We make components in series for farm machinery and want a complete machine of our own for contractors who treat fields too wet or steep for a tractor.
Please design an agricultural drone that spreads granules and, with our tank kit fitted, sprays.

1. Volume is 20,000 a year. We can pay for tooling where the count justifies it. Aim for a works cost of USD 5,500 with one battery.
2. It carries 50 kg of granular fertiliser at 0.9 kg/L in one filling. Mass ready to fly with battery, but without load, is at most 50 kg. Take-off mass is at most 101 kg.
3. It runs on a 52.22 V, 30 Ah battery, to suit our chargers, and hovers for at least 5 minutes at 101 kg. The battery is changed by hand without tools.
4. It spreads 1.5 t/h, and the pilot can see how much is left in flight.
5. For liquids, the granule equipment lifts out without tools and our tank kit takes its place. The kit brings its own pumps and feeds two 8 mm hoses. The aircraft sprays 5 L/min in all through two outlets.
6. With rotors turning it stays within 3.1 m long and 3.5 m wide.
7. It folds by hand, without tools, to fit a trailer space of 1.3 x 1.8 m under a cover 1.0 m high. It must report any fold that is not locked.
8. A 5 g landing with a full load must not damage the aircraft or whatever measures the load.
9. It works in fertiliser dust and crop chemicals, and is hosed down every day.
10. It detects obstacles all round, holds its height over the crop and knows its position to a few centimetres. These sensors may be bought.

## Design

**What 101 kg asks of each corner**

With four lifting points, each carries 101 x 9.81 / 4 = 248 N in an even hover. That force sizes arms, hinges and frame; the front pairs carry some 5% more, because the full load's centre lies about 0.1 m ahead of the rotors' middle. The 3.1 m length limits the rotors, and the trailer forces the arms to fold.

| Choice | Option | What settles it |
|---|---|---|
| Rotors | Four single | With tips touching, 4r = 3.1 m gives r = 775 mm. Hover then takes about 3.5 kW of a 4 kW motor, too little left for gusts |
| | Eight arms, one rotor each | Twice the hinges and latches to buy and fold |
| | **Four coaxial pairs** | 2.0 kW a motor in hover, four arms |
| Frame | One casting | About 670 x 400 mm, and mostly hole |
| | **Two beams, two cast ends** | Small tools, and an open middle for the load |
| Spray outlets | Separate boom | Needs a fold of its own |
| | **Lances under the rear motors** | Fold with the arms |
| Load mount | Bolts | Need tools, and carry weight past the scales |
| | **Three load cells, loose keepers** | Weighs all of it, lifts out by hand |

**Lift and battery**

The tip radius is 686 mm. A pair needs 248^1.5 / √(2 x 1.2 x 1.48) = 2.07 kW of ideal power. At an assumed 52% from battery to air, that is 4 kW, or 38 A a motor.

Eight motors draw 304 A, so 30 Ah lasts 30 x 60 / 304 = 5.9 minutes. The bought 100 x 33 outrunners turn 48 rpm/V, which gives 0.199 N m/A. Hover takes 47 A of phase current, or 9.4 N m against 15 N m rated. Direct drive therefore has about 1.5 times hover torque even at the front, and needs no gearbox.

Each bell runs on two 6805 bearings round a fixed hollow spindle. Its 18.5 mm bore lets the spray hose or an antenna stem through.

The nylon blades fold on M8 bolts. At 1850 rpm, where the current limit is reached, a blade of about 0.28 kg pulls 0.28 x 194² x 0.3 = 3.2 kN. The eye's 205 mm² then sees 15 MPa. The thick inner blade is moulded as a core and a skin, to avoid voids.

**Arms that fold past each other**

The arm is a 50 x 46 carbon tube. Just outside its root it carries 248 N x 0.62 m / 3480 mm³ = 44 MPa. The same tube in aluminium would add about 1 kg over four arms.

The root turns on a 10 mm pin between two 8 mm cheeks, 64 mm apart at their middles. Taken by the pin alone, lift makes a couple of 186 N m / 0.064 m = 2.9 kN, or 36 MPa in each cheek's hole.

A draw rod and an over-centre lever hold the arm on its stop with 1.3 kN, 55 mm from the pivot: 71 N m. Opening loads are about 9 N m from the rear rotors' tilt and 45 N m from 7 kg at 0.65 m under 1 g. A hook holds the lever, and a reed switch reports it shut.

Front arms fold first, and the rear arms lie above them. One fork, one root and one cage half serve every corner, which is how the cost aim shapes the arms.

**A frame with an open middle**

The beams are 26 x 60 mm and leave 304 mm between them for the 298 mm hopper belly. A rear rotor stands 0.50 m behind the beam's end, so the joint takes 248 x 0.50 = 124 N m. Over two M6 screws, 40 mm apart, that pulls the lower one with 3.1 kN.

The skids' raised middles have their underside 112 mm above ground. The spreading disc's vanes end at about 92 mm at the rim, so granules pass beneath.

**Weighing, spreading and spraying**

The hopper rests on three cells. Two toes and two ball-lock pins stand in keepers with 1.5 mm of play above them and 2.5 mm beneath; thanks to the gap beneath, at rest the cells carry all the weight. Pads touch the cells' cases after 0.5 mm. At 0.35 mm per 50 kg, that is 71 kg. A second set of the hopper's three feet, with bolts and nuts, comes in the box for the tank kit.

At 1.5 t/h the 300 mm disc needs 0.417 kg/s x 105 rad/s x (0.148 m)² = 0.96 N m at 1000 rpm. The gear motor is rated 1.9 N m, and also turns a stirrer at 50 rpm. The gate's 67 degrees take 67 x 92/24 = 257 of the servo's 270 degrees; a travel of 70 would leave it only 2 to spare. Each outlet is 62 degrees wide, so the shut gate overlaps it by 5 degrees, or 2.3 mm at the inner edge. A recess in the floor gives the gate's pinion 0.6 mm of room, since at the 0.1 mm of a plain floor it could rub.

Each 76 mm atomizer disc at 14,000 rpm needs 0.042 kg/s x 1466 rad/s x (0.038 m)² = 0.09 N m for 2.5 L/min. Its motor gives 0.1 N m.

**Materials and processes at 20,000 a year**

| Pieces | Material | Process and what it asks |
|---|---|---|
| End frames, roots, levers, cages, leg sockets, motor bases, bells, clamps, controller cases | A380 | Die-cast with draft; seats machined |
| Side beams; crossbars | 6063-T6 | Extruded with screw ports; sawn tube |
| Forks | 6061-T6 | Forged, cheeks milled |
| Skids | 6061-T6 | Tube bent soft, then aged |
| Latch pins, draw rods | 420 stainless | Headed or turned, hardened |
| Blades, brackets, feet, lance shells, spreader body and disc | PA6-GF30 | Moulded |
| Atomizer discs, gate, latch keepers | Acetal | Moulded |
| Hopper; lid | HDPE; PP | Blow-moulded; moulded |
| Nose and tail covers, radar base | ASA | Moulded |
| Battery case and lid | PC-ABS V0 | Moulded |
| Hopper keepers; contact blades | 5052-H32; copper | Stamped |

Bought parts include carbon tubes, motor windings and magnets, bearings, cells, radars, cameras, positioning receiver and load cells.

**Wires and hoses**

The pack plugs onto two copper blades. Its receptacle is rated 400 A, or 700 A for 30 s; the controllers' limits add up to 616 A. AWG6 trunks run through the beams to the nose. Arm cables pass a split seal at each hinge and run inside the tube, beside the hose in the rear arms. Screened cables carry the throttle signals out along the arms.

**Assembly and service**

Ends and beams come first, then forks, cells, landing gear and boards. Arms follow. Motors are built on the bench and screwed on through windows in their bells. Avionics and nose covers, the hopper, the tail covers and the battery close the build, in that order.

To change the load, take out the battery, unplug the spreader, pull two pins, tilt the hopper 1.8 degrees, slide it back 7 mm and lift.

**Check against the brief**

| Need | Verdict |
|---|---|
| 1. Cost | Not costed; repeated castings, mouldings and one beam section serve it, but the works cost must be added up against USD 5,500 before release |
| 2. One filling | Met: 61 L for 55.6 L |
| 2. 50 kg ready to fly | Missed: about 58 kg estimated with wiring |
| 2. 50 kg load at 101 kg | Missed: about 43 kg until mass comes out |
| 3. Hover | 5.9 minutes worked out, without reserve; to be tested |
| 3. Battery change | Met: one pull frees it, some 80 N for the catches over its weight and the contacts' grip |
| 4. Spreading, weighing | Motor torque is enough if the supplier confirms it; flow, weighing and the readout to the pilot by radio to be tested |
| 5. Load change | Met for the granule equipment: two pins, no tools; the tank kit's feet come in the box, and its tank must be given seats for them; two 8 mm couplings on the beams take its hoses |
| 5. Spraying | To be tested; torque margin is small, and if air drag takes more than 0.01 N m the atomizers need stronger motors |
| 6. Rotors turning | Met: about 2.8 x 3.1 m, within 3.1 x 3.5 m |
| 7. Folded | Met: about 1.1 x 1.6 x 0.9 m in a space of 1.3 x 1.8 x 1.0 m, with the lower rear blades splayed |
| 7. Lock report | Met for the arms: a reed switch in each tube senses its lever; the blades have no lock to report, and straighten as they spin |
| 8. 5 g landing | To be tested; cell travel and overload rating need confirming |
| 9. Washing, chemicals | To be tested; controllers sealed, other boards under covers; those boards still need varnish, which isn't in the model yet |
| 10. Sensing | To be tested with the bought units |

Mass is the main debt. Before release 58 - 50 = 8 kg must come out, first from the four arms, which hold about 4 x 7 = 28 kg, through lighter motors of the same torque, thinner castings and lighter blades. That may raise the price and cost fatigue life. The model still has the heavier motors, castings and blades, and lacks the tank kit's set of feet and the boards' varnish. The blade's two shots must fuse, or flutter comes early; a whirl test decides. Bell fatigue, skid strength and latch preload also need tests.

design.py (build123d, millimetres) builds the pieces and their assembly, and ends with product, the parts list, where each made piece names the folder of its shop programs. Its other words: bodies: what moves as one, the first standing still; joins: how the copies of a body hold; joints: a tree, each at 0 in the pose drawn; stops: copies that meet at the end of a range; couples: gears, screws, belts and cables; order: each copy with the way it comes from, and how far; show: about six seconds of the product at work; limbs: a latch, tab or flap that bends as part of its piece; carries: the load of its use; yearly: how many are made in a year; spec: the ratings, loads, sizes and flows of such a product; drives: what moves each axis; tools: tool points with their payload; balances: it walks, flies, swims or balances; unit: two parts of one bought reducer or screw; harnesses: wires and cables with their ends, holds and runs, cut to length. Part 1 of 5:

FILE: design.py
"""Coaxial eight-rotor agricultural drone with its granule spreader. The nose points to -x."""
import math
from collections import namedtuple
from functools import cache

from build123d import *


# ---- Frame: u runs rearward along the beams, w stands square to them
FRAME_AT, FRAME_RISE = (-50, 0, 532), 8
BEAM_Y, BEAM_H, BEAM_W = 165, 60, 26
BEAM_WALL, BEAM_FLANGE = 4, 2.5
PORT_W, PORT_BOSS = 20, 11  # screw ports in the beam
WEB_U = {"front": -250, "rear": 268}
SEAT_Y = {"front": 194, "rear": 188}
TUB_DEPTH, TUB_H, TUB_DRAFT, SEAT_DEPTH = 76, 78, 1.2, 40
TUB_WEB, TUB_WALL, TUB_END, BEAM_SEAT = 4, 4, 8, 7
END = {"front": -1, "rear": 1}

# ---- Arms: lean of the fold rearward and inward, sweep, length to the rotor axis, roll of the pod, travel
Arm = namedtuple("Arm", "lean cant sweep length roll fold")
ARM = {"front": Arm(10, 1.8, 32.7, 750, -12, 119.9), "rear": Arm(10, 5.9, 40.3, 721, -2.8, 126.2)}
TUBE_D, TUBE_BORE, TUBE_START, TUBE_PAST = 50, 46, 62, 45
FORK_TURN, FORK_W, FORK_BASE, FORK_GAP, FORK_H, FORK_FOOT = 45, 76, 8, 56, 72, 80
FORK_PIVOT, FORK_NOSE, FORK_SCREWS, FORK_WAY = (-16, 58), 14, (22, 15), 25
PIVOT_OFFSET, PIN_D, BARREL_D, PIN_PLAY = 14, 10, 8, 0.05
DOWEL_D, DOWEL_FIT, FORK_DOWELS = 6, 0.02, [(-27, 0), (27, 0)]  # they take the arm's twist off the fork's screws
DOWEL_SLOT = 0.5  # the fork's second seat is a slot, so much longer each way along the line of the dowels
TONGUE, SOCKET_D, SOCKET_END, RIVET_X = 54, 58, 130, 105
TONGUE_GAP, PIVOT_BUSH = 37, (12, PIN_D, 8)  # each tongue carries a steel-backed plain bush
ANCHOR, LUG_X, LATCH_PINS = (4, 41), 64, 79
CAM_R, CAM_THROW, CAM_PAST, LEVER_W, ROD_AF = 9, 3, 20, 22, 6  # shut, the cam lies 0.18 behind its highest point
ROD_SWING, LEVER_SWING, LEVER_TIP = {"front": 26, "rear": 39}, 116, (93, 4.5)
BAND_X, BAND_W, BAND_D = ANCHOR[0] + LATCH_PINS + LEVER_TIP[0] + 0.8, 24, 56
SWITCH_X, SWITCH_D, LATCH_MAGNET = 138, 8, (6, 3)  # a reed switch in the tube reports the shut lever

# ---- Rotor pod; a motor's sizes run from its mounting face
CAGE_H, CAGE_GAP, CAGE_FOOT, CAGE_TOP, CAGE_SCREWS = 56, 1, (34, 46), (31, 32), (15, 38)
CAGE_COLLAR = (56, 42)
MOTOR_SCREWS, BELL_WINDOW = 20, (23.4, 49, 23)  # screws and driver pass the bell's windows: radii and half angle
PEG_X, PEG_D = -36, 7  # a peg on each cage half sets the pod's roll and place on the tube
BASE_D, BASE_T = 106, 5
STATOR_D, STATOR_BORE, STATOR_Z, STATOR_H = 100, 76, 11, 33
MAGNET_D, BELL_D, BELL_Z, BELL_TOP, BELL_WEB = 110, 114, 8, 53, 3
SPINDLE_D, SPINDLE_BORE, SPINDLE_TOP, SPINDLE_THREAD = 25, 18.5, 60, 20  # M20 x 1.5
BEARING_D, BEARING_W, BEARING_Z = 37, 7, (22, 49)  # 6805
HUB_TOP, FAN_D, FAN_TOP, PAD_TOP = 59, 140, 61, 63
BLADE_PIVOT, BLADE_EYE, BLADE_ROOT, WASHER_T, TIP_R, BLADE_SWING = 42, 30, 12, 1.65, 686, 117
BUSH_D, BUSH_BORE, SPRING_GAP = 12.5, 8.2, 0.7  # the bolt is tight on the bush, and a wave spring gives the blade its friction
BLADE_Z = PAD_TOP + WASHER_T + BLADE_ROOT / 2
CLAMP_Z, CLAMP_T, CLAMP_SCREW = PAD_TOP + 2 * WASHER_T + BLADE_ROOT + SPRING_GAP, 6, 29
LEAD_R, LEAD_ANGLE = 46, 157.5
# from the pivot: place, leading edge, trailing edge, thickness, pitch angle, camber, land at the edges
BLADE_ROWS = [(24, 15, -15, 11, 0, 0, 10), (52, 16, -17, 11, 4, 0.3, 7), (86, 19, -24, 10.5, 11, 1, 3.6), (126, 24, -37, 10, 17, 2.2, 1.5),
              (172, 29, -49, 9.4, 19, 3.3, 1), (226, 31, -54, 8.6, 17, 3.7, 1), (288, 30, -52, 7.6, 14.5, 3.5, 1), (358, 28, -46, 6.5, 12, 3.1, 1),
              (432, 25, -40, 5.2, 10, 2.7, 1), (506, 21, -35, 4, 8.5, 2.3, 1), (568, 18, -31, 3, 7.5, 2, 1), (612, 14, -28, 2.4, 7, 1.6, 1),
              (TIP_R - BLADE_PIVOT, 3, -27, 1.8, 7, 0.8, 1)]
BLADE_RISE = 18
# The thick inner blade is moulded in two shots of the same nylon, a core and its skin, so that it has no voids
CORE_MARGINS = [(3, 3), (3, 3), (3, 6), (4, 15), (5, 20), (6, 24), (7, 26), (8, 28), (9, 29)]  # from the leading and the trailing edge, row by row
CORE_PIPS, PIP_D = [(2, 3), (4, 2), (4, 5), (5, 4), (6, 2), (6, 5), (7, 4)], 3  # row and point: they hold the core midway in the second mould
POD_R, POD_RIM, POD_WAIST, POD_TOP, POD_SHIFT, POD_WALL = 74, 64, 28, 60, 6, 2
POD_SCREWS = [(69, 15), (-72, 43)]
ESC_X, ESC_L, ESC_W, ESC_DECK, ESC_TOP, ESC_FINS = -136, 110, 60, 28, 48, 6
ESC_EARS, ESC_EAR_T, ESC_BODY, ESC_WAY = (49, 29.5), 7, 86, -20
ESC_BOARD, ESC_BOARD_Z, ESC_BOARD_SCREWS, PCB_T = (80, 52), 31, [(-35.5, 21.5), (35.5, -21.5)], 1.6
ESC_PLUG, ESC_GASKET, SADDLE_TOP = (28, 14, 5), 1.5, ESC_DECK - 1.2  # the arm's plug seals in the saddle, and a gasket between saddle and case
LANCE_TOP, LANCE_KNEE, LANCE_OFFSET, LANCE_END, LANCE_NECK = 170, 208, 88, 314, 22
LANCE_SCREWS = [(19, 182), (-19, 182), (-116, 282), (-44, 296)]
ATOMIZER_D, ATOMIZER_Z, VALVE_OFFSET = 76, 324, 24

# ---- Landing gear: corners of the skid's centre line, along x and up its leaning plane
SKID_D, SKID_WALL, SKID_BEND, SKID_Y, SKID_SPLAY = 25, 2, 55, 222, 8
SKID_RUN = [(-402, 100), (-362, 0), (-243, 0), (-160, 110), (112, 116), (228, 0), (378, 0), (411, 92)]
LEG_U = {"front": -292, "rear": 308}
SOCKET_DEPTH, SOCKET_BOLT, SOCKET_PLAY = 72, 54, 0.25  # the play takes a drawn tube, whose ends are masked for coating
SHOE_D, SHOE_W, SHOE_X = 32, 24, (-297, 295)
BAR_D, BAR_WALL, BAR_HEIGHT, TEE_BOLTS = 20, 1.5, 250, (24, 38)

# ---- Hopper and spreader
HOPPER_TOP, HOPPER_WALL, HOPPER_SHOULDER = 766, 2.5, 52
HOPPER_DRAFT, HOPPER_EDGE, HOPPER_BLEND, HOPPER_Y, BELLY_Y = 1, 12, 2, 242, 149
SPREADER_X, NECK_D, NECK_Z, TRIM = -54, 120, 166, 0.1
DISC_D, DISC_Z = 300, 82
OUTLET_Z, GATE_Z, GATE_T, BODY_Z, BODY_TOP = 116, 120.1, 3.5, 124, 186
GATE_MODULE, GATE_TEETH, PINION_TEETH, GATE_TRAVEL = 1.5, 92, 24, 67
SERVO_X = GATE_MODULE * (GATE_TEETH + PINION_TEETH) / 2
SPREADER_BOLTS = [(79 * math.cos(math.radians(a)), 79 * math.sin(math.radians(a))) for a in (45, 135, 225, 315)]

# ---- Battery, boards and covers
PACK_X, PACK_L, PACK_W, PACK_Z, PACK_RIM, PACK_TOP = 136, 136, 240, 350, 640, 672
POWER_BOARD, POWER_SCREWS, POWER_POST, POLE_Y = (112, 200), [*((x, y) for x in (16, 64) for y in (-92, 92)), (68, 0)], 8, 28
COVER_WALL, NOSE_SEAM, TAIL_SEAM = 2.5, -20, 10
RADAR_X, RADAR_D, RADAR_Z, RADAR_TOP = -470, 76, 606, 695

FRAME = Pos(FRAME_AT) * Rot(0, -FRAME_RISE, 0)
SIGNS = (-1, 1)
GATE_FLAT = 0.6  # where a gate is trimmed off a round rim
WALL_ROOT, RIB_ROOT = 1.3, 0.8  # inside radii of the mouldings, between walls and at ribs
SHUT_OFF = 3.2  # lean of a moulding's open edges, along which its mould shuts


# ---------------------------------------------------------------- features
def sin(a):
    return math.sin(math.radians(a))


def cos(a):
    return math.cos(math.radians(a))


def tan(a):
    return math.tan(math.radians(a))


def at(place, *point):
    """A point of a placed piece."""
    return (place * Pos(*point)).position


def way(place, *direction):
    """A direction of a placed piece."""
    return at(place, *direction) - place.position


def four(x, y):
    return [(a * x, b * y) for a in SIGNS for b in SIGNS]


def rounded_path(points, closed):
    """Lines through (x, y) or (x, y, corner radius), joined by arcs."""
    spots, runs = [Vector(p[0], p[1]) for p in points], []
    for k, p in enumerate(points):
        if len(p) < 3 or not p[2]:
            runs.append([spots[k]])
            continue
        a, b = (spots[k - 1] - spots[k]).normalized(), (spots[(k + 1) % len(spots)] - spots[k]).normalized()
        half = a.get_angle(b) / 2
        runs.append([spots[k] + a * (p[2] / tan(half)), spots[k] + (a + b).normalized() * (p[2] / sin(half) - p[2]), spots[k] + b * (p[2] / tan(half))])
    edges = []
    for k, run in enumerate(runs):
        if len(run) == 3:
            edges.append(Edge.make_three_point_arc(*run))
        following = runs[(k + 1) % len(runs)][0]
        if (closed or k < len(runs) - 1) and (following - run[-1]).length > 1e-6:
            edges.append(Edge.make_line(run[-1], following))
    return Wire(edges)


def outline(points):
    """A sketch through corners, facing +z."""
    area = sum(a[0] * b[1] - b[0] * a[1] for a, b in zip(points, [*points[1:], points[0]]))
    return Face(rounded_path(points if area > 0 else points[::-1], True))


def inset(points, by):
    """The corners of an outline whose sides have moved inward."""
    turn = math.copysign(1, sum(a[0] * b[1] - b[0] * a[1] for a, b in zip(points, [*points[1:], points[0]])))
    spots, moved = [Vector(p[0], p[1]) for p in points], []
    for k, p in enumerate(spots):
        a, b = (p - spots[k - 1]).normalized(), (spots[(k + 1) % len(spots)] - p).normalized()
        q = p + Vector(-a.Y - b.Y, a.X + b.X) * (turn * by / (1 + a.dot(b)))
        moved.append((q.X, q.Y, *(max(r - by * math.copysign(1, turn * a.cross(b).Z), 0.5) for r in points[k][2:])))
    return moved


def both_sides(points):
    """An outline from its half at +y."""
    return [*points, *((p[0], -p[1], *p[2:]) for p in points[::-1])]


def oblong(x0, x1, y0, y1, r=0):
    return outline([(x0, y0, r), (x1, y0, r), (x1, y1, r), (x0, y1, r)])


def disc(d, x=0, y=0):
    return Face(Wire.make_circle(d / 2, Plane((x, y, 0))))


def sector(r0, r1, a0, a1, corner=1.5):
    inner, outer = ([Vector(r * cos(a), r * sin(a)) for a in (a0, (a0 + a1) / 2, a1)] for r in (r0, r1))
    face = Face(Wire([Edge.make_line(inner[0], outer[0]), Edge.make_three_point_arc(*outer), Edge.make_line(outer[2], inner[2]),
                      Edge.make_three_point_arc(*inner[::-1])]))
    return face.fillet_2d(corner, face.vertices())


def feature(solids, mode):
    return Compound(solids) if mode == Mode.PRIVATE else add(solids, mode=mode)


def pad(sketch, z0, z1, draft=0, mode=Mode.ADD, on=Plane.XY):
    """Extrudes a sketch from z0 to z1 of a plane; with draft it narrows toward z1."""
    face = on.location * Pos(0, 0, z0) * sketch.face()
    along = on.z_dir * math.copysign(1, z1 - z0)
    if not draft:
        return extrude(face, abs(z1 - z0), along, mode=mode)
    prism = extrude(face, abs(z1 - z0), along, mode=Mode.PRIVATE).solid()
    walls = [f for f in prism.faces() if abs(f.normal_at().dot(along)) < 0.5]
    return feature([prism.draft(walls, Plane(face.center(), z_dir=along), draft)], mode)


def pocket(sketch, z0, z1, draft=0, on=Plane.XY):
    return pad(sketch, z0, z1, draft, Mode.SUBTRACT, on)


def rounded_pad(sketch, z0, z1, draft, radius, mode=Mode.ADD, on=Plane.XY):
    """A pad whose edges at z1 are rounded."""
    prism = pad(sketch, z0, z1, draft, Mode.PRIVATE, on).solid()
    end = prism.faces().sort_by(Axis(on.origin, on.z_dir * (z1 - z0)))[-1]
    return feature([prism.fillet(radius, end.edges())], mode)


def rounded_pocket(sketch, z0, z1, draft, on=Plane.XY):
    return rounded_pad(sketch, z0, z1, draft, WALL_ROOT, Mode.SUBTRACT, on)


def inside_corners(part):
    """The edges at which two faces meet in a sharp hollow."""
    normals, corners = {}, ShapeList()
    for face in part.faces():
        for edge in face.edges().filter_by(lambda e: e.length > 0.01):
            normal = face.normal_at(edge @ 0.5)
            if normal.cross(normals.setdefault(edge, normal)).dot(edge % 0.5) < -0.3:
                corners.append(edge)
    return corners


def lathe_shape(points, place):
    return place * Solid.revolve(Plane.XZ.location * outline(points), 360, Axis.Z)


def spun(points, mode=Mode.ADD, place=Location()):
    """Revolves an outline of (radius, z)."""
    return feature([lathe_shape(points, place)], mode)


def boss(d, z0, z1, draft=0, spots=((0, 0),), mode=Mode.ADD, place=Location()):
    """Round bosses, d across at z0."""
    return feature([lathe_shape([(0, z0), (d / 2, z0), (d / 2 - abs(z1 - z0) * tan(draft), z1), (0, z1)], place * Pos(x, y)) for x, y in spots], mode)


def cored(d, z0, z1, draft=0, spots=((0, 0),), place=Location()):
    return boss(d, z0, z1, draft, spots, Mode.SUBTRACT, place)


def hole(start, along, d, depth, **more):
    """A drilled hole; more: tap, tap_depth, ream."""
    return dict(at=tuple(start), along=tuple(along), d=d, depth=depth, **more)


def drilled(holes):
    cuts = []
    for h in holes:
        r, deep, place = h.get("ream", h["d"]) / 2, h["depth"], Plane(h["at"], z_dir=h["along"]).location
        mouth = [(h["tap"] / 2, -1), (h["tap"] / 2, h["tap_depth"]), (r, h["tap_depth"])] if "tap" in h else [(r, -1)]
        cuts.append(lathe_shape([(0, -1), *mouth, (r, deep - r * tan(31)), (0, deep)], place))
    add(cuts, mode=Mode.SUBTRACT)


def facing(place, point, direction):
    """The place of a screw whose head looks along direction."""
    return place * Plane(tuple(point), z_dir=tuple(direction)).location


ALONG_X = Plane.YZ  # sketch (y, z), depth x
ALONG_Y = Plane.XZ  # sketch (x, z), depth -y


# ---------------------------------------------------------------- skeleton
def fold_axes(end, side):
    """Outward, endward and upward in the plane in which an arm folds."""
    lean = Rot(0, ARM[end].lean, 0) * Rot(side * ARM[end].cant, 0, 0)
    return way(lean, 0, side, 0), way(lean, END[end], 0, 0), way(lean, 0, 0, 1)


def fork_place(end, side):
    out, endward, _ = fold_axes(end, side)
    turn = ARM[end].sweep - FORK_TURN
    normal, along = out * cos(turn) + endward * sin(turn), endward * cos(turn) - out * sin(turn)
    return Plane(at(FRAME, WEB_U[end] + END[end] * SEAT_DEPTH, side * SEAT_Y[end], 0), along, along.cross(normal)).location


ROOT_IN_FORK = Pos(*FORK_PIVOT) * Rot(0, 0, 90 - FORK_TURN) * Rot(180, 0, 0) * Pos(0, PIVOT_OFFSET)
FORK_ANCHOR = tuple(at(ROOT_IN_FORK, *ANCHOR))[:2]


def root_place(end, side):
    """x along the arm, y toward the latch."""
    return fork_place(end, side) * ROOT_IN_FORK


def pod_place(end, side):
    """x along the arm, z up the rotor axis."""
    root = root_place(end, side)
    return Plane(at(root, ARM[end].length, 0, 0), way(root, 1, 0, 0), fold_axes(end, side)[2]).location * Rot(side * ARM[end].roll, 0, 0)


def tub_place(end):
    """An end frame: x runs from its web away from the hopper."""
    return FRAME * Pos(WEB_U[end], 0, 0) * Rot(0, 0, 90 - 90 * END[end])


def flange(up):
    """The outer face of an end frame's upper or lower flange, z out of the metal."""
    return Rot(90 - 90 * up, 0, 0) * Pos(0, 0, TUB_H / 2 - TUB_DEPTH * tan(TUB_DRAFT)) * Rot(0, -TUB_DRAFT, 0)


def skid_place(side):
    return Pos(0, side * SKID_Y, SHOE_D / 2) * Rot(90 + side * SKID_SPLAY, 0, 0)


def leg_top(end):
    """Where a leg's centre line meets the end frame, in the skid's plane."""
    spot = at(tub_place(end) * flange(-1), abs(LEG_U[end] - WEB_U[end]), 0, 0)
    return Vector(spot.X, (spot.Z - SHOE_D / 2) / cos(SKID_SPLAY))


def leg_way(end):
    return (Vector(SKID_RUN[0 if end == "front" else -1]) - leg_top(end)).normalized()


def leg_place(end, side):
    """z down the leg from the end frame, x square to the skid's plane."""
    return skid_place(side) * Plane(leg_top(end), (0, 0, side), leg_way(end)).location


def bar_depth(end):
    """How far down a leg the crossbar sits."""
    return (BAR_HEIGHT - leg_top(end).Y) / leg_way(end).Y


CORNERS = [(end, side) for end in END for side in SIGNS]


# ---------------------------------------------------------------- arm hinge and latch
FORK_STOP = FORK_PIVOT[0] + FORK_PIVOT[1] + FORK_NOSE / cos(FORK_TURN)
FORK_CHEEK = [(-FORK_W / 2, 0), (FORK_W / 2, 0), (FORK_W / 2 - 1.5, FORK_STOP - FORK_W / 2 + 1.5, 9), (-29, FORK_STOP + 29, FORK_NOSE)]
FORK_HOLES = [hole((x, 0, z), (0, 1, 0), 6.6, FORK_BASE + 3) for x, z in four(*FORK_SCREWS)] + [hole((0, 0, 0), (0, 1, 0), FORK_WAY, FORK_BASE + 9)]
FORK_HOLES += [hole((x, 0, z), (0, 1, 0), DOWEL_D - 0.2, FORK_BASE + 4, ream=DOWEL_D + DOWEL_FIT) for x, z in FORK_DOWELS[:1]]


def make_hinge_fork(stock=0):
    """y stands off the end frame, z is the hinge's axis; stock is the forging's allowance."""
    with BuildPart() as part:
        pad(outline(FORK_CHEEK), -FORK_FOOT, FORK_FOOT)
        foot, outer, inner, high = FORK_FOOT / 2 + 1, FORK_H / 2, FORK_GAP / 2, 80
        if stock:
            flank = [(0, foot), (high, foot - high * tan(3)), (high, inner - stock), (FORK_BASE + stock, inner - stock - (high - FORK_BASE) * tan(3), 3)]
        else:
            flank = [(0, foot), (FORK_BASE, foot - FORK_BASE * tan(3)), (FORK_BASE, outer), (high, outer), (high, inner), (FORK_BASE, inner, 1.5)]
        pad(outline(both_sides(flank)), -FORK_W, FORK_W, mode=Mode.INTERSECT, on=ALONG_X)
        if not stock:
            cored(PIN_D, -FORK_H, FORK_H, spots=[FORK_PIVOT, FORK_ANCHOR])
            drilled(FORK_HOLES)
            with BuildSketch(ALONG_Y):
                with Locations(FORK_DOWELS[1]):
                    SlotCenterToCenter(2 * DOWEL_SLOT, DOWEL_D + DOWEL_FIT)
            extrude(amount=-FORK_BASE, mode=Mode.SUBTRACT)
    return part.part


ROOT_HOLES = [hole((0, -PIVOT_OFFSET, TONGUE / 2), (0, 0, -1), PIVOT_BUSH[0] - 0.2, TONGUE + 5, ream=PIVOT_BUSH[0]),
              *(hole((RIVET_X, 0, s * SOCKET_D / 2), (0, 0, -s), 4.1, 8) for s in SIGNS)]
ROOT_BORE = TUBE_D + 0.2
ROOT_SLOT = (22, 53, -18, -6)


def root_rooms(stock, mode=Mode.SUBTRACT):
    """Open toward the frame: the gap between the tongues and the cable way. Open toward the tube: its socket and the slot for the draw rod."""
    r = ROOT_BORE / 2
    mouth = [(r - stock - 1.3, TUBE_START + stock), (r - stock, SOCKET_END)] if stock else [(r, TUBE_START), (r, SOCKET_END - 0.6), (r + 0.6, SOCKET_END)]
    half = TONGUE_GAP / 2
    gap, cable_way = (both_sides([(-y, half, 2.8), (-6, half, 6), (2, 21.5, 6), (y, 21.5, 4)]) for y in (40, 24))
    return [pad(outline(gap), -15, FORK_NOSE + 2, 1.1, mode, ALONG_X),
            pad(outline(inset(cable_way, 0.9)), FORK_NOSE, TUBE_START - 4, 1.1, mode, ALONG_X),
            spun([(0, TUBE_START - 4), (22, TUBE_START - 4), (22.3, TUBE_START + stock), *mouth, (0, SOCKET_END)], mode, ALONG_X.location),
            pad(oblong(SOCKET_D / 2 + 0.2, 60, -4.3, 4.3, 1.5), LUG_X + 2, LUG_X - 20, 1.5, mode, ALONG_X)]


def make_arm_root(stock=0):
    with BuildPart() as part:
        half = TONGUE / 2
        plan = outline([(-13, -half, 12), (TUBE_START, -half), (TUBE_START, half), (FORK_NOSE, half, 2), (-13, -8, 12)])
        lip = ANCHOR[1] + LATCH_WASHER[0] / 2 + 0.2
        lug = outline([(LUG_X - 20, 24), (LUG_X, 24), (LUG_X, lip), (LUG_X + 0.6, lip + 1), (LUG_X + 0.6, lip + 2.3, 1), (LUG_X - 6, lip + 2.3, 2)])
        for s in SIGNS:
            pad(plan, 0, s * half, 1.2)
            pad(lug, 0, s * 12, 1.5)
            pad(oblong(FORK_NOSE - 0.03, FORK_NOSE + 8, 6, 24, 1.5), s * (half - 0.5), s * (FORK_H / 2 - 1), 1.5)
        spun([(0, 56), (half - 1.5, 56), (SOCKET_D / 2, 63, 3), (SOCKET_D / 2, SOCKET_END, 1.5), (0, SOCKET_END)], place=ALONG_X.location)
        root_rooms(stock)
        for s in SIGNS:
            pocket(Rot(0, 0, s * 135) * oblong(SOCKET_D / 2 + 3, 60, -16, 16), TUBE_START + 1, 20, 8.5, ALONG_X)
            pocket(oblong(*ROOT_SLOT, 4), s * (half + 0.5), s * 13, 3)
            for lattice in ([(26, -2, 1.5), (52, -2, 1.5), (26, 17, 1.5)], [(53, 2, 1.5), (53, 21, 1.5), (27, 21, 1.5)]):
                pocket(outline(lattice), s * (half + 0.5), s * (half - 3.5), 5)
        if not stock:
            drilled(ROOT_HOLES)
    return part.part


PIN_HEAD, PIN_LENGTH = (15, 3), FORK_H + 0.2
ROD_PITCHES = (0.7, 0.5)  # M4 coarse and fine: a turn of the rod sets the latch by 0.2
PIN_END = [hole((0, 0, -PIN_LENGTH), (0, 0, 1), 4.2, 16, tap=5, tap_depth=12)]
PIN_CROSS, BARREL_CROSS = ([hole((d / 2 + 0.1, 0, z), (-1, 0, 0), 4 - pitch, d + 5, tap=4, tap_depth=d + 2, pitch=pitch)]
                           for d, z, pitch in zip((PIN_D, BARREL_D), (-FORK_H / 2, 0), ROD_PITCHES))


def pin_profile(stock=0):
    """stock is ground off after hardening."""
    r, (head, high) = (PIN_D - PIN_PLAY) / 2 + stock, PIN_HEAD
    return [(0, -PIN_LENGTH), (PIN_D / 2 - 0.4, -PIN_LENGTH), (r, 0.7 + 2 * stock - PIN_LENGTH), (r, 0), (head / 2, 0), (head / 2, high - 0.6),
            (head / 2 - 0.6, high), (0, high)]


def barrel_profile(stock=0):
    return both_sides([(0, LEVER_W / 2), (BARREL_D / 2 - 0.4, LEVER_W / 2), ((BARREL_D - PIN_PLAY) / 2 + stock, LEVER_W / 2 - 0.7 - 2 * stock)])


def make_pivot_pin():
    with BuildPart() as part:
        spun(pin_profile())
        drilled(PIN_END)
    return part.part


def make_anchor_pin():
    with BuildPart() as part:
        spun(pin_profile())
        drilled(PIN_END + PIN_CROSS)
    return part.part


def make_barrel_pin():
    with BuildPart() as part:
        spun(barrel_profile())
        drilled(BARREL_CROSS)
    return part.part


ROD_LENGTH, ROD_THREADS = LATCH_PINS + (PIN_D + BARREL_D) / 2, (19, 12)
ROD_NECK = (5, ROD_LENGTH - ROD_THREADS[1] - 13)  # it guides the disc springs


def make_draw_rod():
    with BuildPart() as part:
        with BuildSketch(Plane.XY.offset(ROD_THREADS[0])):
            RegularPolygon(ROD_AF / 2, 6, major_radius=False)
        extrude(amount=ROD_NECK[1] - ROD_THREADS[0])
        boss(*ROD_NECK, ROD_LENGTH - ROD_THREADS[1])
        spun([(0, 0), (1.5, 0), (2, 0.5), (2, ROD_LENGTH - 0.5), (1.5, ROD_LENGTH), (0, ROD_LENGTH)])
    return part.part


CAM_CENTRE = (-CAM_THROW * cos(CAM_PAST), CAM_THROW * sin(CAM_PAST))
LEVER_HOLES = [hole((0, 0, LEVER_W / 2), (0, 0, -1), BARREL_D - 0.2, LEVER_W + 5, ream=BARREL_D)]
LEVER_PARTING = ALONG_Y.offset(-CAM_CENTRE[1])
MAGNET_SEAT = LEVER_PARTING.location * Pos(SWITCH_X - ANCHOR[0] - LATCH_PINS, 0, 5.8)
# Four disc springs between two hard washers hold the arm on its stop with 1.3 kN, and ride over the lug's lip once the lever is open
LATCH_WASHER, SPRINGS_SLIDE = (15, 5.3, 2), 2.2
SPRINGS_FITTED = ANCHOR[0] + LATCH_PINS + CAM_CENTRE[0] - CAM_R - LUG_X - 2 * LATCH_WASHER[2]


def make_latch_lever(raw=False):
    """A channel on two eccentric lobes; shut, the lobes stand past centre and the handle lies on the tube."""
    with BuildPart() as part:
        x, y = CAM_CENTRE
        rest = math.sqrt((TUBE_D / 2) ** 2 - 2 ** 2) - ANCHOR[1] + 0.08
        pad(disc(2 * CAM_R, x, y), -LEVER_W, LEVER_W)
        pad(outline([(x, y - CAM_R + 1), (58, -8, 12), (76, rest, 4), (LEVER_TIP[0] - 1, rest, 3), (LEVER_TIP[0], y),
                     (LEVER_TIP[0] - 0.1, LEVER_TIP[1], 0.5), (x, y + CAM_R - 2)]), -LEVER_W, LEVER_W)
        waist = [(y - 20, LEVER_W / 2 - 20 * tan(1.5)), (y, LEVER_W / 2), (y + 20, LEVER_W / 2 - 20 * tan(1.5))]
        pad(outline(both_sides(waist)), -20, 100, mode=Mode.INTERSECT, on=ALONG_X)
        for s in SIGNS:
            pocket(oblong(-20, 9, -3.4, 3.4, 2), s * 12, 0, 3, LEVER_PARTING)
        pocket(oblong(13, 49.5, -8, 8, 3), 12, -2.8, 2.5, LEVER_PARTING)
        pocket(oblong(60, 89, -8, 8, 3), 18, -1.4, 2.5, LEVER_PARTING)
        cored(LATCH_MAGNET[0] + 0.1, 0, 6, -2.5, place=MAGNET_SEAT)
        cored(LATCH_MAGNET[0] - 1.4, 0.5, -5, 2.5, place=MAGNET_SEAT)
        if not raw:
            drilled(LEVER_HOLES)
    return part.part


HOOK_T, HOOK_W, HOOK_BARB, HOOK_TOP = 1.6, 14, 2.4, 55
BAND_RIVETS = [Rot(90 + s * 60, 0, 0) * Pos(BAND_X + BAND_W / 2, 0, BAND_D / 2) for s in SIGNS]
BAND_HOLES = [hole(rivet.position, way(rivet, 0, 0, -1), 4.1, 6) for rivet in BAND_RIVETS]


def make_latch_keeper(raw=False):
    """A band on the tube. Its hook snaps over the shut lever's tip, between two guards, and a thumb frees it."""
    with BuildPart() as part:
        x, grow, under = BAND_X, BAND_W * tan(0.6), ANCHOR[1] + LEVER_TIP[1] + 0.3
        boss(BAND_D + grow, x, x + BAND_W, 0.6, place=ALONG_X.location)
        hook = [(x, 26), (x + HOOK_T + 1.2, 26), (x + HOOK_T + 1.2, 28), (x + HOOK_T, 30), (x + HOOK_T, HOOK_TOP), (x, HOOK_TOP), (x, under + 5),
                (x - HOOK_BARB, under + 0.8), (x - HOOK_BARB, under + 0.05), (x, under)]
        pad(outline(hook), -HOOK_W / 2, HOOK_W / 2)
        slope = pad(outline([(x, 20), (x + 22, 20), (x + 22, 27), (x + 8, under, 4), (x, under)]), -20, 20, mode=Mode.PRIVATE)
        for s in SIGNS:
            add(slope & pad(oblong(24, under - 1, s * 9.4, s * 11.8), x, x + 22, 0.6, Mode.PRIVATE, ALONG_X))
        cored(TUBE_D + 0.1 + 2 * grow, x, x + BAND_W, 0.6, place=ALONG_X.location)
        if not raw:
            drilled(BAND_HOLES)
    return part.part


def ring(outer, bore, high):
    with BuildPart() as part:
        spun([(bore / 2, 0), (outer / 2, 0), (outer / 2, high), (bore / 2, high)])
    return part.part


def make_hinge_spacer():
    return ring(24, PIN_D + 0.3, (FORK_GAP - TONGUE) / 2 - 0.05)


def plug_outline(margin):
    long, wide, r = ESC_PLUG
    return oblong(ESC_WAY - long / 2 - margin, ESC_WAY + long / 2 + margin, -wide / 2 - margin, wide / 2 + margin, r + margin)


def make_arm_tube(end, side):
    """Roll-wrapped carbon tube; x runs from the root's pivot. The holes at its outer end are cut at the pod's roll."""
    with BuildPart() as part:
        pod, tip = root_place(end, side).inverse() * pod_place(end, side), ARM[end].length + TUBE_PAST
        spun([(TUBE_BORE / 2, TUBE_START), (TUBE_D / 2, TUBE_START), (TUBE_D / 2, tip), (TUBE_BORE / 2, tip)], place=ALONG_X.location)
        cored(4.1, -TUBE_D, TUBE_D, spots=[(RIVET_X, 0)])
        for rivet in BAND_RIVETS:
            cored(4.1, 0, -10, place=rivet)
        cored(SWITCH_D + 0.1, 0, -TUBE_D, spots=[(SWITCH_X, 0)], place=ALONG_Y.location)
        cored(PEG_D + 0.1, -TUBE_D, TUBE_D, spots=[(PEG_X, 0)], place=pod)
        pocket(oblong(-22, 12, -11, 11, 10), -TUBE_D, TUBE_D, on=Plane(pod))  # way to the spindle
        pocket(Pos(ESC_X, 0) * plug_outline(2), -TUBE_D, TUBE_D, on=Plane(pod * ALONG_Y.location))  # way to the controllers
    return part.part


def make_tube_insert():
    """Backs the tube's wall under the cage's outer collar; z runs outward from the tube's end."""
    with BuildPart() as part:
        r, deep = TUBE_BORE / 2 - 0.05, TUBE_PAST - CAGE_FOOT[0] + 5
        spun([(r - 7, -deep), (r - 0.7, -deep), (r - 0.15, 0.8 - deep), (r, 0), (TUBE_D / 2, 0), (TUBE_D / 2 - 0.1, 2.5, 1), (r - 2.4, 2.5, 0.8),
              (r - 2.7, 2.2 - deep, 1), (r - 6.9, 2.2 - deep)])
    return part.part


# ---------------------------------------------------------------- rotor pod
CAGE_HOLES = [*(hole((x, y, CAGE_H), (0, 0, -1), 4.2, 16, tap=5, tap_depth=13) for x, y in four(MOTOR_SCREWS, MOTOR_SCREWS)),
              *(hole((x, y, CAGE_GAP), (0, 0, 1), 5.5, 13) if y > 0 else hole((x, y, CAGE_GAP), (0, 0, 1), 4.2, 14, tap=5, tap_depth=11)
                for x, y in four(*CAGE_SCREWS))]
CAGE_LUG = 9
CAGE_WINDOWS = [[(0, 31, 1.5), (19, 48, 1.5), (-19, 48, 1.5)], *([(s * 9, 30, 1.5), (s * 34, 12, 1.5), (s * 27, 46, 1.5)] for s in SIGNS)]


def cage_body(wall=0.0, mode=Mode.ADD):
    foot, top = (oblong(wall - x, x - wall, 2.8 * wall - y if y > 40 else wall - y, y - 2.8 * wall if y > 40 else y - wall, 6 - wall)
                 for x, y in (CAGE_FOOT, CAGE_TOP))
    return loft([Pos(0, 0, CAGE_GAP - bool(wall)) * foot, Pos(0, 0, CAGE_H - wall) * top], ruled=True, mode=mode)


def cage_pockets(mode=Mode.SUBTRACT):
    return [pad(oblong(x * 2, x * 27, y * 27, y * 60, 4), CAGE_H + 1, CAGE_LUG, 1.5, mode) for x, y in four(1, 1)]


def make_cage_half(raw=False):
    with BuildPart() as part:
        cage_body()
        cage_body(4.5, Mode.SUBTRACT)
        cage_pockets()
        boss(12, CAGE_H - 4, CAGE_H - 10, 3, four(MOTOR_SCREWS, MOTOR_SCREWS))
        for s in SIGNS:
            pad(disc(CAGE_COLLAR[0]) & oblong(-50, 50, CAGE_GAP, 50), s * CAGE_TOP[0], s * CAGE_COLLAR[1], on=ALONG_X)
            split(bisect_by=Plane((s * CAGE_COLLAR[1], 0, 0), z_dir=(-s * cos(1.5), 0, -sin(1.5))))
        cored(TUBE_D, -50, 50, place=ALONG_X.location)
        boss(PEG_D + 0.1, TUBE_D / 2 + 1, TUBE_BORE / 2 + 0.1, 3, [(PEG_X, 0)])
        cored(SPINDLE_D + 0.7, CAGE_H + 0.5, CAGE_H - 6, 3)
        for s in SIGNS:
            for window in CAGE_WINDOWS:
                pocket(outline(window), s * 35, s * 25.8, 3, ALONG_X)
        if raw:
            cored(3.7, CAGE_H + 0.5, CAGE_H - 8.5, 2.5, four(MOTOR_SCREWS, MOTOR_SCREWS))
        else:
            drilled(CAGE_HOLES)
    return part.part


BASE_HUB, BASE_RING, BASE_RECESS = 18, 70, (35, 1.8)


def make_motor_base(stock=0):
    with BuildPart() as part:
        top, seat, draft = STATOR_Z + STATOR_H, (STATOR_BORE - 0.06) / 2, bool(stock) * 0.6
        bore = [(SPINDLE_D / 2 - stock, BASE_HUB), (SPINDLE_D / 2 - stock - 0.8, -stock)] if stock else [(SPINDLE_D / 2 + 0.5, BASE_HUB),
            (SPINDLE_D / 2, BASE_HUB - 0.5), (SPINDLE_D / 2, 0)]
        crown = [(seat + stock, top)] if stock else [(seat, top - 0.5), (seat - 0.5, top)]
        spun([(BASE_D / 2 + stock + draft / 2, -stock), (BASE_D / 2 + stock, BASE_T), (40.3, BASE_T), (40, STATOR_Z + stock),
              (seat + stock + draft, STATOR_Z + stock), *crown, (BASE_RING / 2 + 0.5, top), (BASE_RING / 2 - 0.6, BASE_T, 1), (18, BASE_T, 1.5),
              (17.3, BASE_HUB), *bore])
        for a in range(0, 360, 90):
            pad(Rot(0, 0, a) * oblong(16, 36, -1.7, 1.7), BASE_T - 1, BASE_HUB - 2, 2)
        for k in range(8):
            pocket(sector(LEAD_R - 4.2, LEAD_R + 4.2, LEAD_ANGLE + 45 * k - 16, LEAD_ANGLE + 45 * k + 16), BASE_T + 1, -2, 4)
        cored(6.2, BASE_T + 0.5, -2, 3.5, four(MOTOR_SCREWS, MOTOR_SCREWS))
        if not stock:
            cored(BASE_RECESS[0], -1, BASE_RECESS[1])
    return part.part


SPINDLE_COLLAR, SPINDLE_PILOT, SPINDLE_FIT, CIRCLIP = 28.5, 3, 0.05, (23.9, 1.3)  # DIN 471 groove for 25 mm
CIRCLIP_Z = (BASE_RECESS[1] - CIRCLIP[1], BEARING_Z[1] + BEARING_W)  # the thrust goes from bearing to base through two circlips
BELL_BORE, SLEEVE = BEARING_D - 0.02, (28, SPINDLE_D + 0.2)  # N7; the sleeve between the inner rings


def make_spindle():
    with BuildPart() as part:
        r, foot = SPINDLE_D / 2 + 0.004, (SPINDLE_D + SPINDLE_FIT) / 2
        spun([(SPINDLE_BORE / 2, -SPINDLE_PILOT), (foot - 0.5, -SPINDLE_PILOT), (foot, 1 - SPINDLE_PILOT), (foot, BASE_HUB), (SPINDLE_COLLAR / 2, BASE_HUB),
              (SPINDLE_COLLAR / 2, BEARING_Z[0]), (r, BEARING_Z[0]), (r, SPINDLE_TOP - 0.6), (r - 0.3, SPINDLE_TOP), (SPINDLE_THREAD / 2, SPINDLE_TOP),
              (SPINDLE_THREAD / 2, SPINDLE_TOP - 18), (SPINDLE_BORE / 2, SPINDLE_TOP - 18)])
        for z in CIRCLIP_Z:
            pocket(disc(SPINDLE_COLLAR) - disc(CIRCLIP[0]), z, z + CIRCLIP[1])
    return part.part


def make_bearing_spacer():
    return ring(BEARING_D - 0.1, 34, BEARING_Z[1] - BEARING_Z[0] - BEARING_W)


def make_bearing_sleeve():
    return ring(*SLEEVE, BEARING_Z[1] - BEARING_Z[0] - BEARING_W)


BELL_HOLES = [*(hole((s * BLADE_PIVOT, 0, PAD_TOP), (0, 0, -1), 6.8, 21, tap=8, tap_depth=16) for s in SIGNS),
              *(hole((0, s * CLAMP_SCREW, FAN_TOP), (0, 0, -1), 5, 17, tap=6, tap_depth=13.5) for s in SIGNS)]
BELL_FLANGE = FAN_D - 4
BELL_LIP, MAGNET_TOP = 33, STATOR_Z + STATOR_H + 1
BELL_RIB, BELL_RIB_Y, BELL_RIB_TOP = 4.2, 5.3, HUB_TOP - 1  # ribs under the cooling ring tie the four bosses to the hub


def make_motor_bell(stock=0):
    with BuildPart() as part:
        under, draft, r, lip = BELL_TOP - BELL_WEB, bool(stock) * 0.9, BELL_BORE / 2, BELL_LIP / 2 - stock
        seat = (MAGNET_D + 0.06) / 2 - stock
        mouth = [(r - stock, HUB_TOP)] if stock else [(r + 0.5, HUB_TOP), (r, HUB_TOP - 0.5)]
        spun([(lip - draft / 4, BEARING_Z[0] - 2), (21.5, BEARING_Z[0] - 2), (22.4, under, 1.5), (seat + stock - 1.9, under, 1),
              (seat + stock - 1.7, MAGNET_TOP - stock), (seat - draft, MAGNET_TOP - stock), (seat, BELL_Z), (BELL_D / 2, BELL_Z), (BELL_D / 2 + 0.6, under, 1),
              (BELL_FLANGE / 2, under), (BELL_FLANGE / 2 - 0.2, BELL_TOP), (22.3, BELL_TOP), (22, HUB_TOP), *mouth, (r - stock - draft, BEARING_Z[0] + stock),
              (lip, BEARING_Z[0] + stock)])
        boss(19, BELL_TOP - 1, PAD_TOP, 2, [(s * BLADE_PIVOT, 0) for s in SIGNS])
        boss(12, BELL_TOP - 1, FAN_TOP, 2, [(0, s * CLAMP_SCREW) for s in SIGNS])
        for s in SIGNS:
            for y in (-BELL_RIB_Y, BELL_RIB_Y):
                pad(oblong(s * (r + 1), s * (BLADE_PIVOT - 4), y - BELL_RIB / 2, y + BELL_RIB / 2), BELL_TOP - 1, BELL_RIB_TOP, 4)
            pad(oblong(-BELL_RIB, BELL_RIB, s * (r + 1), s * CLAMP_SCREW), BELL_TOP - 1, HUB_TOP, 4)
        fillet(inside_corners(part).filter_by_position(Axis.Z, BELL_TOP - 1, PAD_TOP), RIB_ROOT)
        for a in range(45, 360, 90):
            pocket(sector(*BELL_WINDOW[:2], a - BELL_WINDOW[2], a + BELL_WINDOW[2]), BELL_TOP + 1, under - 1, 5)
        if stock:
            cored(6.2, PAD_TOP + 0.5, under - 1, 3, [(s * BLADE_PIVOT, 0) for s in SIGNS])
            cored(4.5, FAN_TOP + 0.5, under - 1, 3, [(0, s * CLAMP_SCREW) for s in SIGNS])
        else:
            drilled(BELL_HOLES)
    return part.part

def make_cooling_ring():
    with BuildPart() as part:
        spun([(22.5, FAN_TOP - 2), (FAN_D / 2, FAN_TOP - 2), (FAN_D / 2 - 0.1, FAN_TOP, 0.8), (22.6, FAN_TOP)])
        vanes = [Rot(0, 0, a + 7.5) * Pos(0, 0, FAN_TOP - 1.9) * -oblong(55, FAN_D / 2 - 0.5, -0.75, 0.75) for a in range(0, 360, 15)]
        extrude(vanes, FAN_TOP - 1.9 - BELL_TOP, taper=1)
        cored(19.2, FAN_TOP + 0.5, FAN_TOP - 3, 1, [(s * BLADE_PIVOT, 0) for s in SIGNS])
        for s in SIGNS:
            pocket(oblong(-6.1, 6.1, s * 15, s * (CLAMP_SCREW + 6.1), 6), FAN_TOP + 0.5, FAN_TOP - 3, 1)
            split(bisect_by=Plane((s * (FAN_D / 2 - GATE_FLAT / 3), 0, 0), z_dir=(-s, 0, 0)))
    return part.part


CLAMP_SEAT, CLAMP_PILOT = FAN_TOP + 5, HUB_TOP - 2  # the pilot presses on the bearings through a wave spring


def make_propeller_clamp():
    with BuildPart() as part:
        top, screws = CLAMP_Z + CLAMP_T, [(0, s * CLAMP_SCREW) for s in SIGNS]
        pad(outline([(-69, 0, 14), (0, -44, 22), (69, 0, 14), (0, 44, 22)]), CLAMP_Z, top, 2)
        spun([(0, CLAMP_PILOT), (BEARING_D / 2 - 0.2, CLAMP_PILOT), (BEARING_D / 2 - 0.1, HUB_TOP + 0.3), (20, HUB_TOP + 0.3), (20.6, CLAMP_Z + 1),
              (0, CLAMP_Z + 1)])
        pad(oblong(-9, 9, -CLAMP_SCREW - 9, CLAMP_SCREW + 9, 8.5), CLAMP_Z + 1, FAN_TOP, 1.5)
        split(bisect_by=ALONG_Y.offset(GATE_FLAT - part.part.bounding_box().max.Y))
        cored(35, top + 0.5, HUB_TOP - 3, 1.7)
        cored(12, top + 0.5, CLAMP_SEAT, 2.2, screws)
        cored(7.2, CLAMP_SEAT + 0.5, FAN_TOP - 1, 3, screws)
        cored(8.8, top + 0.5, CLAMP_Z - 1, 3, [(s * BLADE_PIVOT, 0) for s in SIGNS])
        for x, y in four(1, 1):
            pocket(outline([(x * 22, y * 3, 1.5), (x * 32, y * 3, 1.5), (x * 37, y * 15, 1.5), (x * 13, y * 30, 1.5), (x * 13, y * 19)]), top + 0.5,
                   CLAMP_Z + 2.5, 5)
    return part.part


def make_hub_cap():
    with BuildPart() as part:
        spun([(0, 0.3), (15.8, 0.3, RIB_ROOT), (16, -5), (17.27, -5), (17.42, 0), (19, 0), (18.6, 1.8, 1), (0, 1.8)])
    return part.part


def blade_line(row, hand, side, margins=(0, 0)):
    """Points from the leading to the trailing edge, on the upper face (1), the lower (-1) or between (0)."""
    x, lead, trail, thick, pitch, camber, land = row
    points = []
    for step, full in ((0, 0), (0.06, 0.55), (0.16, 0.9), (0.32, 1), (0.55, 0.8), (0.8, 0.4), (1, 0)):
        y = lead - margins[0] - step * (lead - trail - sum(margins))
        share = (lead - y) / (lead - trail)
        middle = BLADE_RISE * (x / BLADE_ROWS[-1][0]) ** 2 + y * tan(pitch) + 4 * camber * share * (1 - share)
        points.append(Vector(x, hand * y, middle + side * (land + full * (thick - land)) / 2))
    return points


def blade_section(row, hand, margins=(0, 0)):
    upper, lower = (blade_line(row, hand, side, margins) for side in (1, -1))
    back, face = (Edge.make_spline(points, parameters=list(range(len(points)))) for points in (upper, lower[::-1]))
    return Face(Wire([back, Edge.make_line(upper[-1], lower[-1]), face, Edge.make_line(lower[0], upper[0])]))


def core_row(row):
    """The core leaves a skin of 1.5 to 3.3."""
    x, lead, trail, thick, pitch, camber, land = row
    return x, lead, trail, 0.55 * (thick - 3), pitch, camber, max(0.4 * land, 1.2)


@cache
def blade_form(hand):
    """hand 1 turns anticlockwise, seen from above."""
    with BuildPart() as part:
        r = BLADE_EYE / 2
        for s in SIGNS:
            pad(outline(both_sides([(-r, r, r - 0.5), (8, r), (28, r + 1.5, 1)])), 0, s * BLADE_ROOT / 2, 2)
        pad(outline(both_sides([(-20, BLADE_ROOT), (r - 10, BLADE_ROOT / 2 + 0.4), (29, BLADE_ROWS[0][3] / 2 + 0.2)])), -30, 30,
            mode=Mode.INTERSECT, on=ALONG_Y)
        loft([blade_section(row, hand) for row in BLADE_ROWS])
        for s in SIGNS:
            cored(BUSH_D + 0.4, s * (BLADE_ROOT / 2 + 0.5), 0, 0.7)
        split(bisect_by=ALONG_X.offset(GATE_FLAT - r))
    return part.part


def core_form(hand, stub):
    """Its eye goes round the pivot's bore, and sits on that pin of the second mould."""
    with BuildPart() as part:
        r, rows = BLADE_EYE / 2 - CORE_MARGINS[0][0], [core_row(row) for row in BLADE_ROWS]
        for s in SIGNS:
            pad(outline(both_sides([(-r, r, r - 2.5), (8, r), (26, r + 1, 1)])), 0, s * (rows[0][3] / 2 + 0.2), 2)
        loft([blade_section(row, hand, margins) for row, margins in zip(rows, CORE_MARGINS)], ruled=True)
        for k, n in CORE_PIPS:
            spun(both_sides([(0, BLADE_ROOT), (PIP_D / 2 - 0.4, BLADE_ROOT), (PIP_D / 2, 0.2)]), place=Pos(blade_line(rows[k], hand, 0, CORE_MARGINS[k])[n]))
        split(bisect_by=ALONG_X.offset(GATE_FLAT - r - stub))
    return part.part


def make_blade(hand, mode=Mode.SUBTRACT, stub=TRIM):
    """The skin and outer blade; or, intersected, the core. stub is the room for what stays of the core's gate."""
    form, core = blade_form(hand), core_form(hand, stub)
    with BuildPart() as part:
        add(form)
        add(core, mode=mode)
    return part.part


def make_blade_cw():
    return make_blade(-1)


def make_blade_ccw():
    return make_blade(1)


def make_blade_washer():
    return ring(28, BUSH_D + 0.3, WASHER_T)


def make_blade_core_cw():
    return make_blade(-1, Mode.INTERSECT, 0)


def make_blade_core_ccw():
    return make_blade(1, Mode.INTERSECT, 0)


def make_blade_bush():
    return ring(BUSH_D, BUSH_BORE, CLAMP_Z - PAD_TOP)


POD_SNOUT = (-80, 56, 36)
POD_MOUTH = Plane((POD_SNOUT[0], 0, 0), z_dir=(cos(SHUT_OFF), -sin(SHUT_OFF), 0))


def pod_body(wall=0.0, mode=Mode.ADD):
    barrel = inset(both_sides([(-20, POD_TOP), (POD_RIM, POD_TOP, 4), (POD_R, POD_WAIST, 20)]), wall)
    drafted = pad(outline(both_sides([(-90, POD_TOP - wall + 0.9), (90, POD_TOP - wall - 1.1)])), -90, 90, mode=Mode.PRIVATE, on=ALONG_X)
    shell = feature((spun([(max(p[0], 0), *p[1:]) for p in barrel], Mode.PRIVATE, Pos(POD_SHIFT, 0, 0)) & drafted).solids(), mode)
    x, y, z = POD_SNOUT
    snout = inset(both_sides([(-10, z + 0.4), (y, z - 2, 10)]), wall)
    return shell, pad(outline(snout), x - bool(wall), -20, mode=mode, on=ALONG_X)


POD_BOSS, THREAD_BOSS = 5.5, 8  # under a screw's head, and round its thread


def make_pod_cover():
    """The half at +y; turned over about the arm it is the other half."""
    with BuildPart() as part:
        pod_body()
        pod_body(POD_WALL, Mode.SUBTRACT)
        across = Rot(-90, 0, 0)
        (x, z), (ear_x, ear_z) = POD_SCREWS
        for s in SIGNS:
            deep = POD_BOSS if s < 0 else THREAD_BOSS
            well = boss(11.5, 0, 60, -1, [(x, s * z)], Mode.PRIVATE, across)
            add(well & pod_body(POD_WALL / 2, Mode.PRIVATE)[0])
            pad(oblong(ear_x - 5, ear_x + 5, s * (POD_SNOUT[2] - 1.2), s * (ear_z + 5), 0.8), 0, POD_BOSS, 1, on=Plane(across))
            boss(7.2, 1, deep, 1, [(ear_x, s * ear_z)], place=across)
            cored(7.4, deep, 70, -1, [(x, s * z)], across)
            cored(3.9 if s < 0 else 2.9, deep + 0.5, -1, 0.5, [(x, s * z), (ear_x, s * ear_z)], across)
        cored(BASE_D + 0.2, -POD_TOP - 1, POD_TOP + 1)
        split(bisect_by=POD_MOUTH)
        split(bisect_by=ALONG_Y, keep=Keep.BOTTOM)
    return part.part


def esc_plan():
    x, y = ESC_EARS
    half = [(-ESC_L / 2, y + 5.5, 5), (6 - x, y + 5.5, 4), (11 - x, ESC_W / 2, 3), (x - 11, ESC_W / 2, 3), (x - 6, y + 5.5, 4), (ESC_L / 2, y + 5.5, 5)]
    return both_sides(half)


def make_esc_saddle():
    """z stands off the tube's axis; two saddles clamp the tube. The case lands on the four pillars, so the gasket is squeezed by a fifth."""
    with BuildPart() as part:
        pad(outline(inset(esc_plan(), -0.5)), 0.5, SADDLE_TOP, 1)
        rounded_pocket(outline(inset(esc_plan(), 1.8)), 0, SADDLE_TOP - 2, 1)
        boss(8.6, 0.5, SADDLE_TOP - 1.5, -0.6, four(*ESC_EARS))
        boss(9, SADDLE_TOP - 0.5, ESC_DECK, 1, four(*ESC_EARS))
        cored(TUBE_D, -ESC_L, ESC_L, place=ALONG_X.location)
        boss(6.2, SADDLE_TOP - 0.5, ESC_BOARD_Z, 1, four(*ESC_BOARD_SCREWS[0]))
        boss(6.2, SADDLE_TOP - 1.5, ESC_BOARD_Z - 10.5, 1, ESC_BOARD_SCREWS)
        cored(2.4, ESC_BOARD_Z + 0.5, ESC_BOARD_Z - 9, 0.5, ESC_BOARD_SCREWS)
        cored(4.9, ESC_DECK + 0.5, 0, 0.6, four(*ESC_EARS))
        pocket(plug_outline(0), SADDLE_TOP + 0.5, SADDLE_TOP - 2.5, 1)
    return part.part


def gasket_corners():
    """The gasket's outline, and its window."""
    x, y, ear = ESC_EARS[0] - 5, ESC_W / 2, ESC_EARS[1] - 5
    return (both_sides([(3 - ESC_L / 2, ear, 1), (-x, ear, 3), (-x, y, 1), (x, y, 1), (x, ear, 3), (ESC_L / 2, ear, 1)]),
            both_sides([(-39.5, 25.5, 3), (39.5, 25.5, 3)]))


def make_esc_gasket():
    with BuildPart() as part:
        rim, window = map(outline, gasket_corners())
        pad(rim - window, 0, ESC_GASKET)
    return part.part


ESC_HOLES = [hole((x, y, ESC_DECK), (0, 0, 1), 4.5, 10) if y < 0 else hole((x, y, ESC_DECK), (0, 0, 1), 3.3, 12, tap=4, tap_depth=9)
             for x, y in four(*ESC_EARS)]
MOUTH_W, MOUTH_H, PLUG_SCREW, PLUG_END = 33, ESC_TOP - 4.2, (ESC_BODY / 2 + 5.5, 0, ESC_TOP - 2), ESC_L / 2 + 5
ESC_HOLES += [hole(PLUG_SCREW, (0, 0, -1), 3.4, 5)]
FET_ROWS, FET_TOP, PAD_T = (11, 23), ESC_BOARD_Z + PCB_T + 1.1, 0.7  # the transistors give their heat off through their metal tops


def esc_rooms(mode=Mode.SUBTRACT):
    """The board's room, the way out for the phase leads and the window for the light."""
    x, y, foot = ESC_BODY / 2, ESC_W / 2, ESC_DECK - 0.5
    return [pad(oblong(2.2 - x, x - 2.2, 2.5 - y, y - 2.5, 2.5), foot, ESC_TOP - 2.2, 2.3, mode),
            pad(oblong(x - 6, x + 20, -MOUTH_W / 2, MOUTH_W / 2), foot, MOUTH_H, 2.5, mode),
            pad(oblong(-x - 7, 6 - x, -12, 12, 2), foot, ESC_TOP - 8, 3, mode)]


def make_esc_case(raw=False):
    with BuildPart() as part:
        x, y = ESC_BODY / 2, ESC_W / 2
        pad(outline(esc_plan()), ESC_DECK, ESC_DECK + 2.5, 3)
        boss(10.4, ESC_DECK + 1, ESC_DECK + ESC_EAR_T, 3, four(*ESC_EARS))
        pad(oblong(-x, x, 0.3 - y, y - 0.3, 4), ESC_DECK + 1, ESC_TOP, 1.5)
        pad(oblong(x - 6, x + 11, -19, 19, 4), ESC_DECK + 1, ESC_TOP - 2, 1.5)
        extrude([Pos(6.2 * k, 0, ESC_TOP - 0.5) * oblong(-1.4, 1.4, 2 - y, y - 2) for k in range(-6, 7)], ESC_FINS + 0.5, taper=4)
        esc_rooms()
        for row in FET_ROWS:
            pad(oblong(row - 3, row + 3, -22, 22, 1.5), ESC_TOP - 2, FET_TOP + PAD_T, 3)  # heat ribs
        if not raw:
            drilled(ESC_HOLES)
    return part.part


LENS_FOOT = ESC_DECK + 2.5
LENS_SEAT = [(x - ESC_BODY / 2, LENS_FOOT + z) for x, z in ((-0.05, -1), (0.5, 24), (20, 24), (21, -1))]


def lens_body(mode=Mode.ADD):
    x = -ESC_BODY / 2
    return rounded_pad(oblong(x - 11.5, x + 14, -23, 23, 5), LENS_FOOT, ESC_TOP + 4, SHUT_OFF, 3, mode)


def make_light_lens():
    with BuildPart() as part:
        x, foot = -ESC_BODY / 2, LENS_FOOT
        lens_body()
        rounded_pocket(oblong(x - 9.7, x + 10, -21.2, 21.2, 3.2), foot - 0.5, ESC_TOP + 2, SHUT_OFF)
        pocket(outline(LENS_SEAT), -30, 30, on=ALONG_Y)
    return part.part


# ---------------------------------------------------------------- spray lance, in the lower motor's coordinates
SPIGOT_BORE, SPIGOT_D, SPIGOT_STEPS, COLLAR_THREAD = 14.5, 35, (SPINDLE_TOP - 14, 94, 123, 146, 194), 24
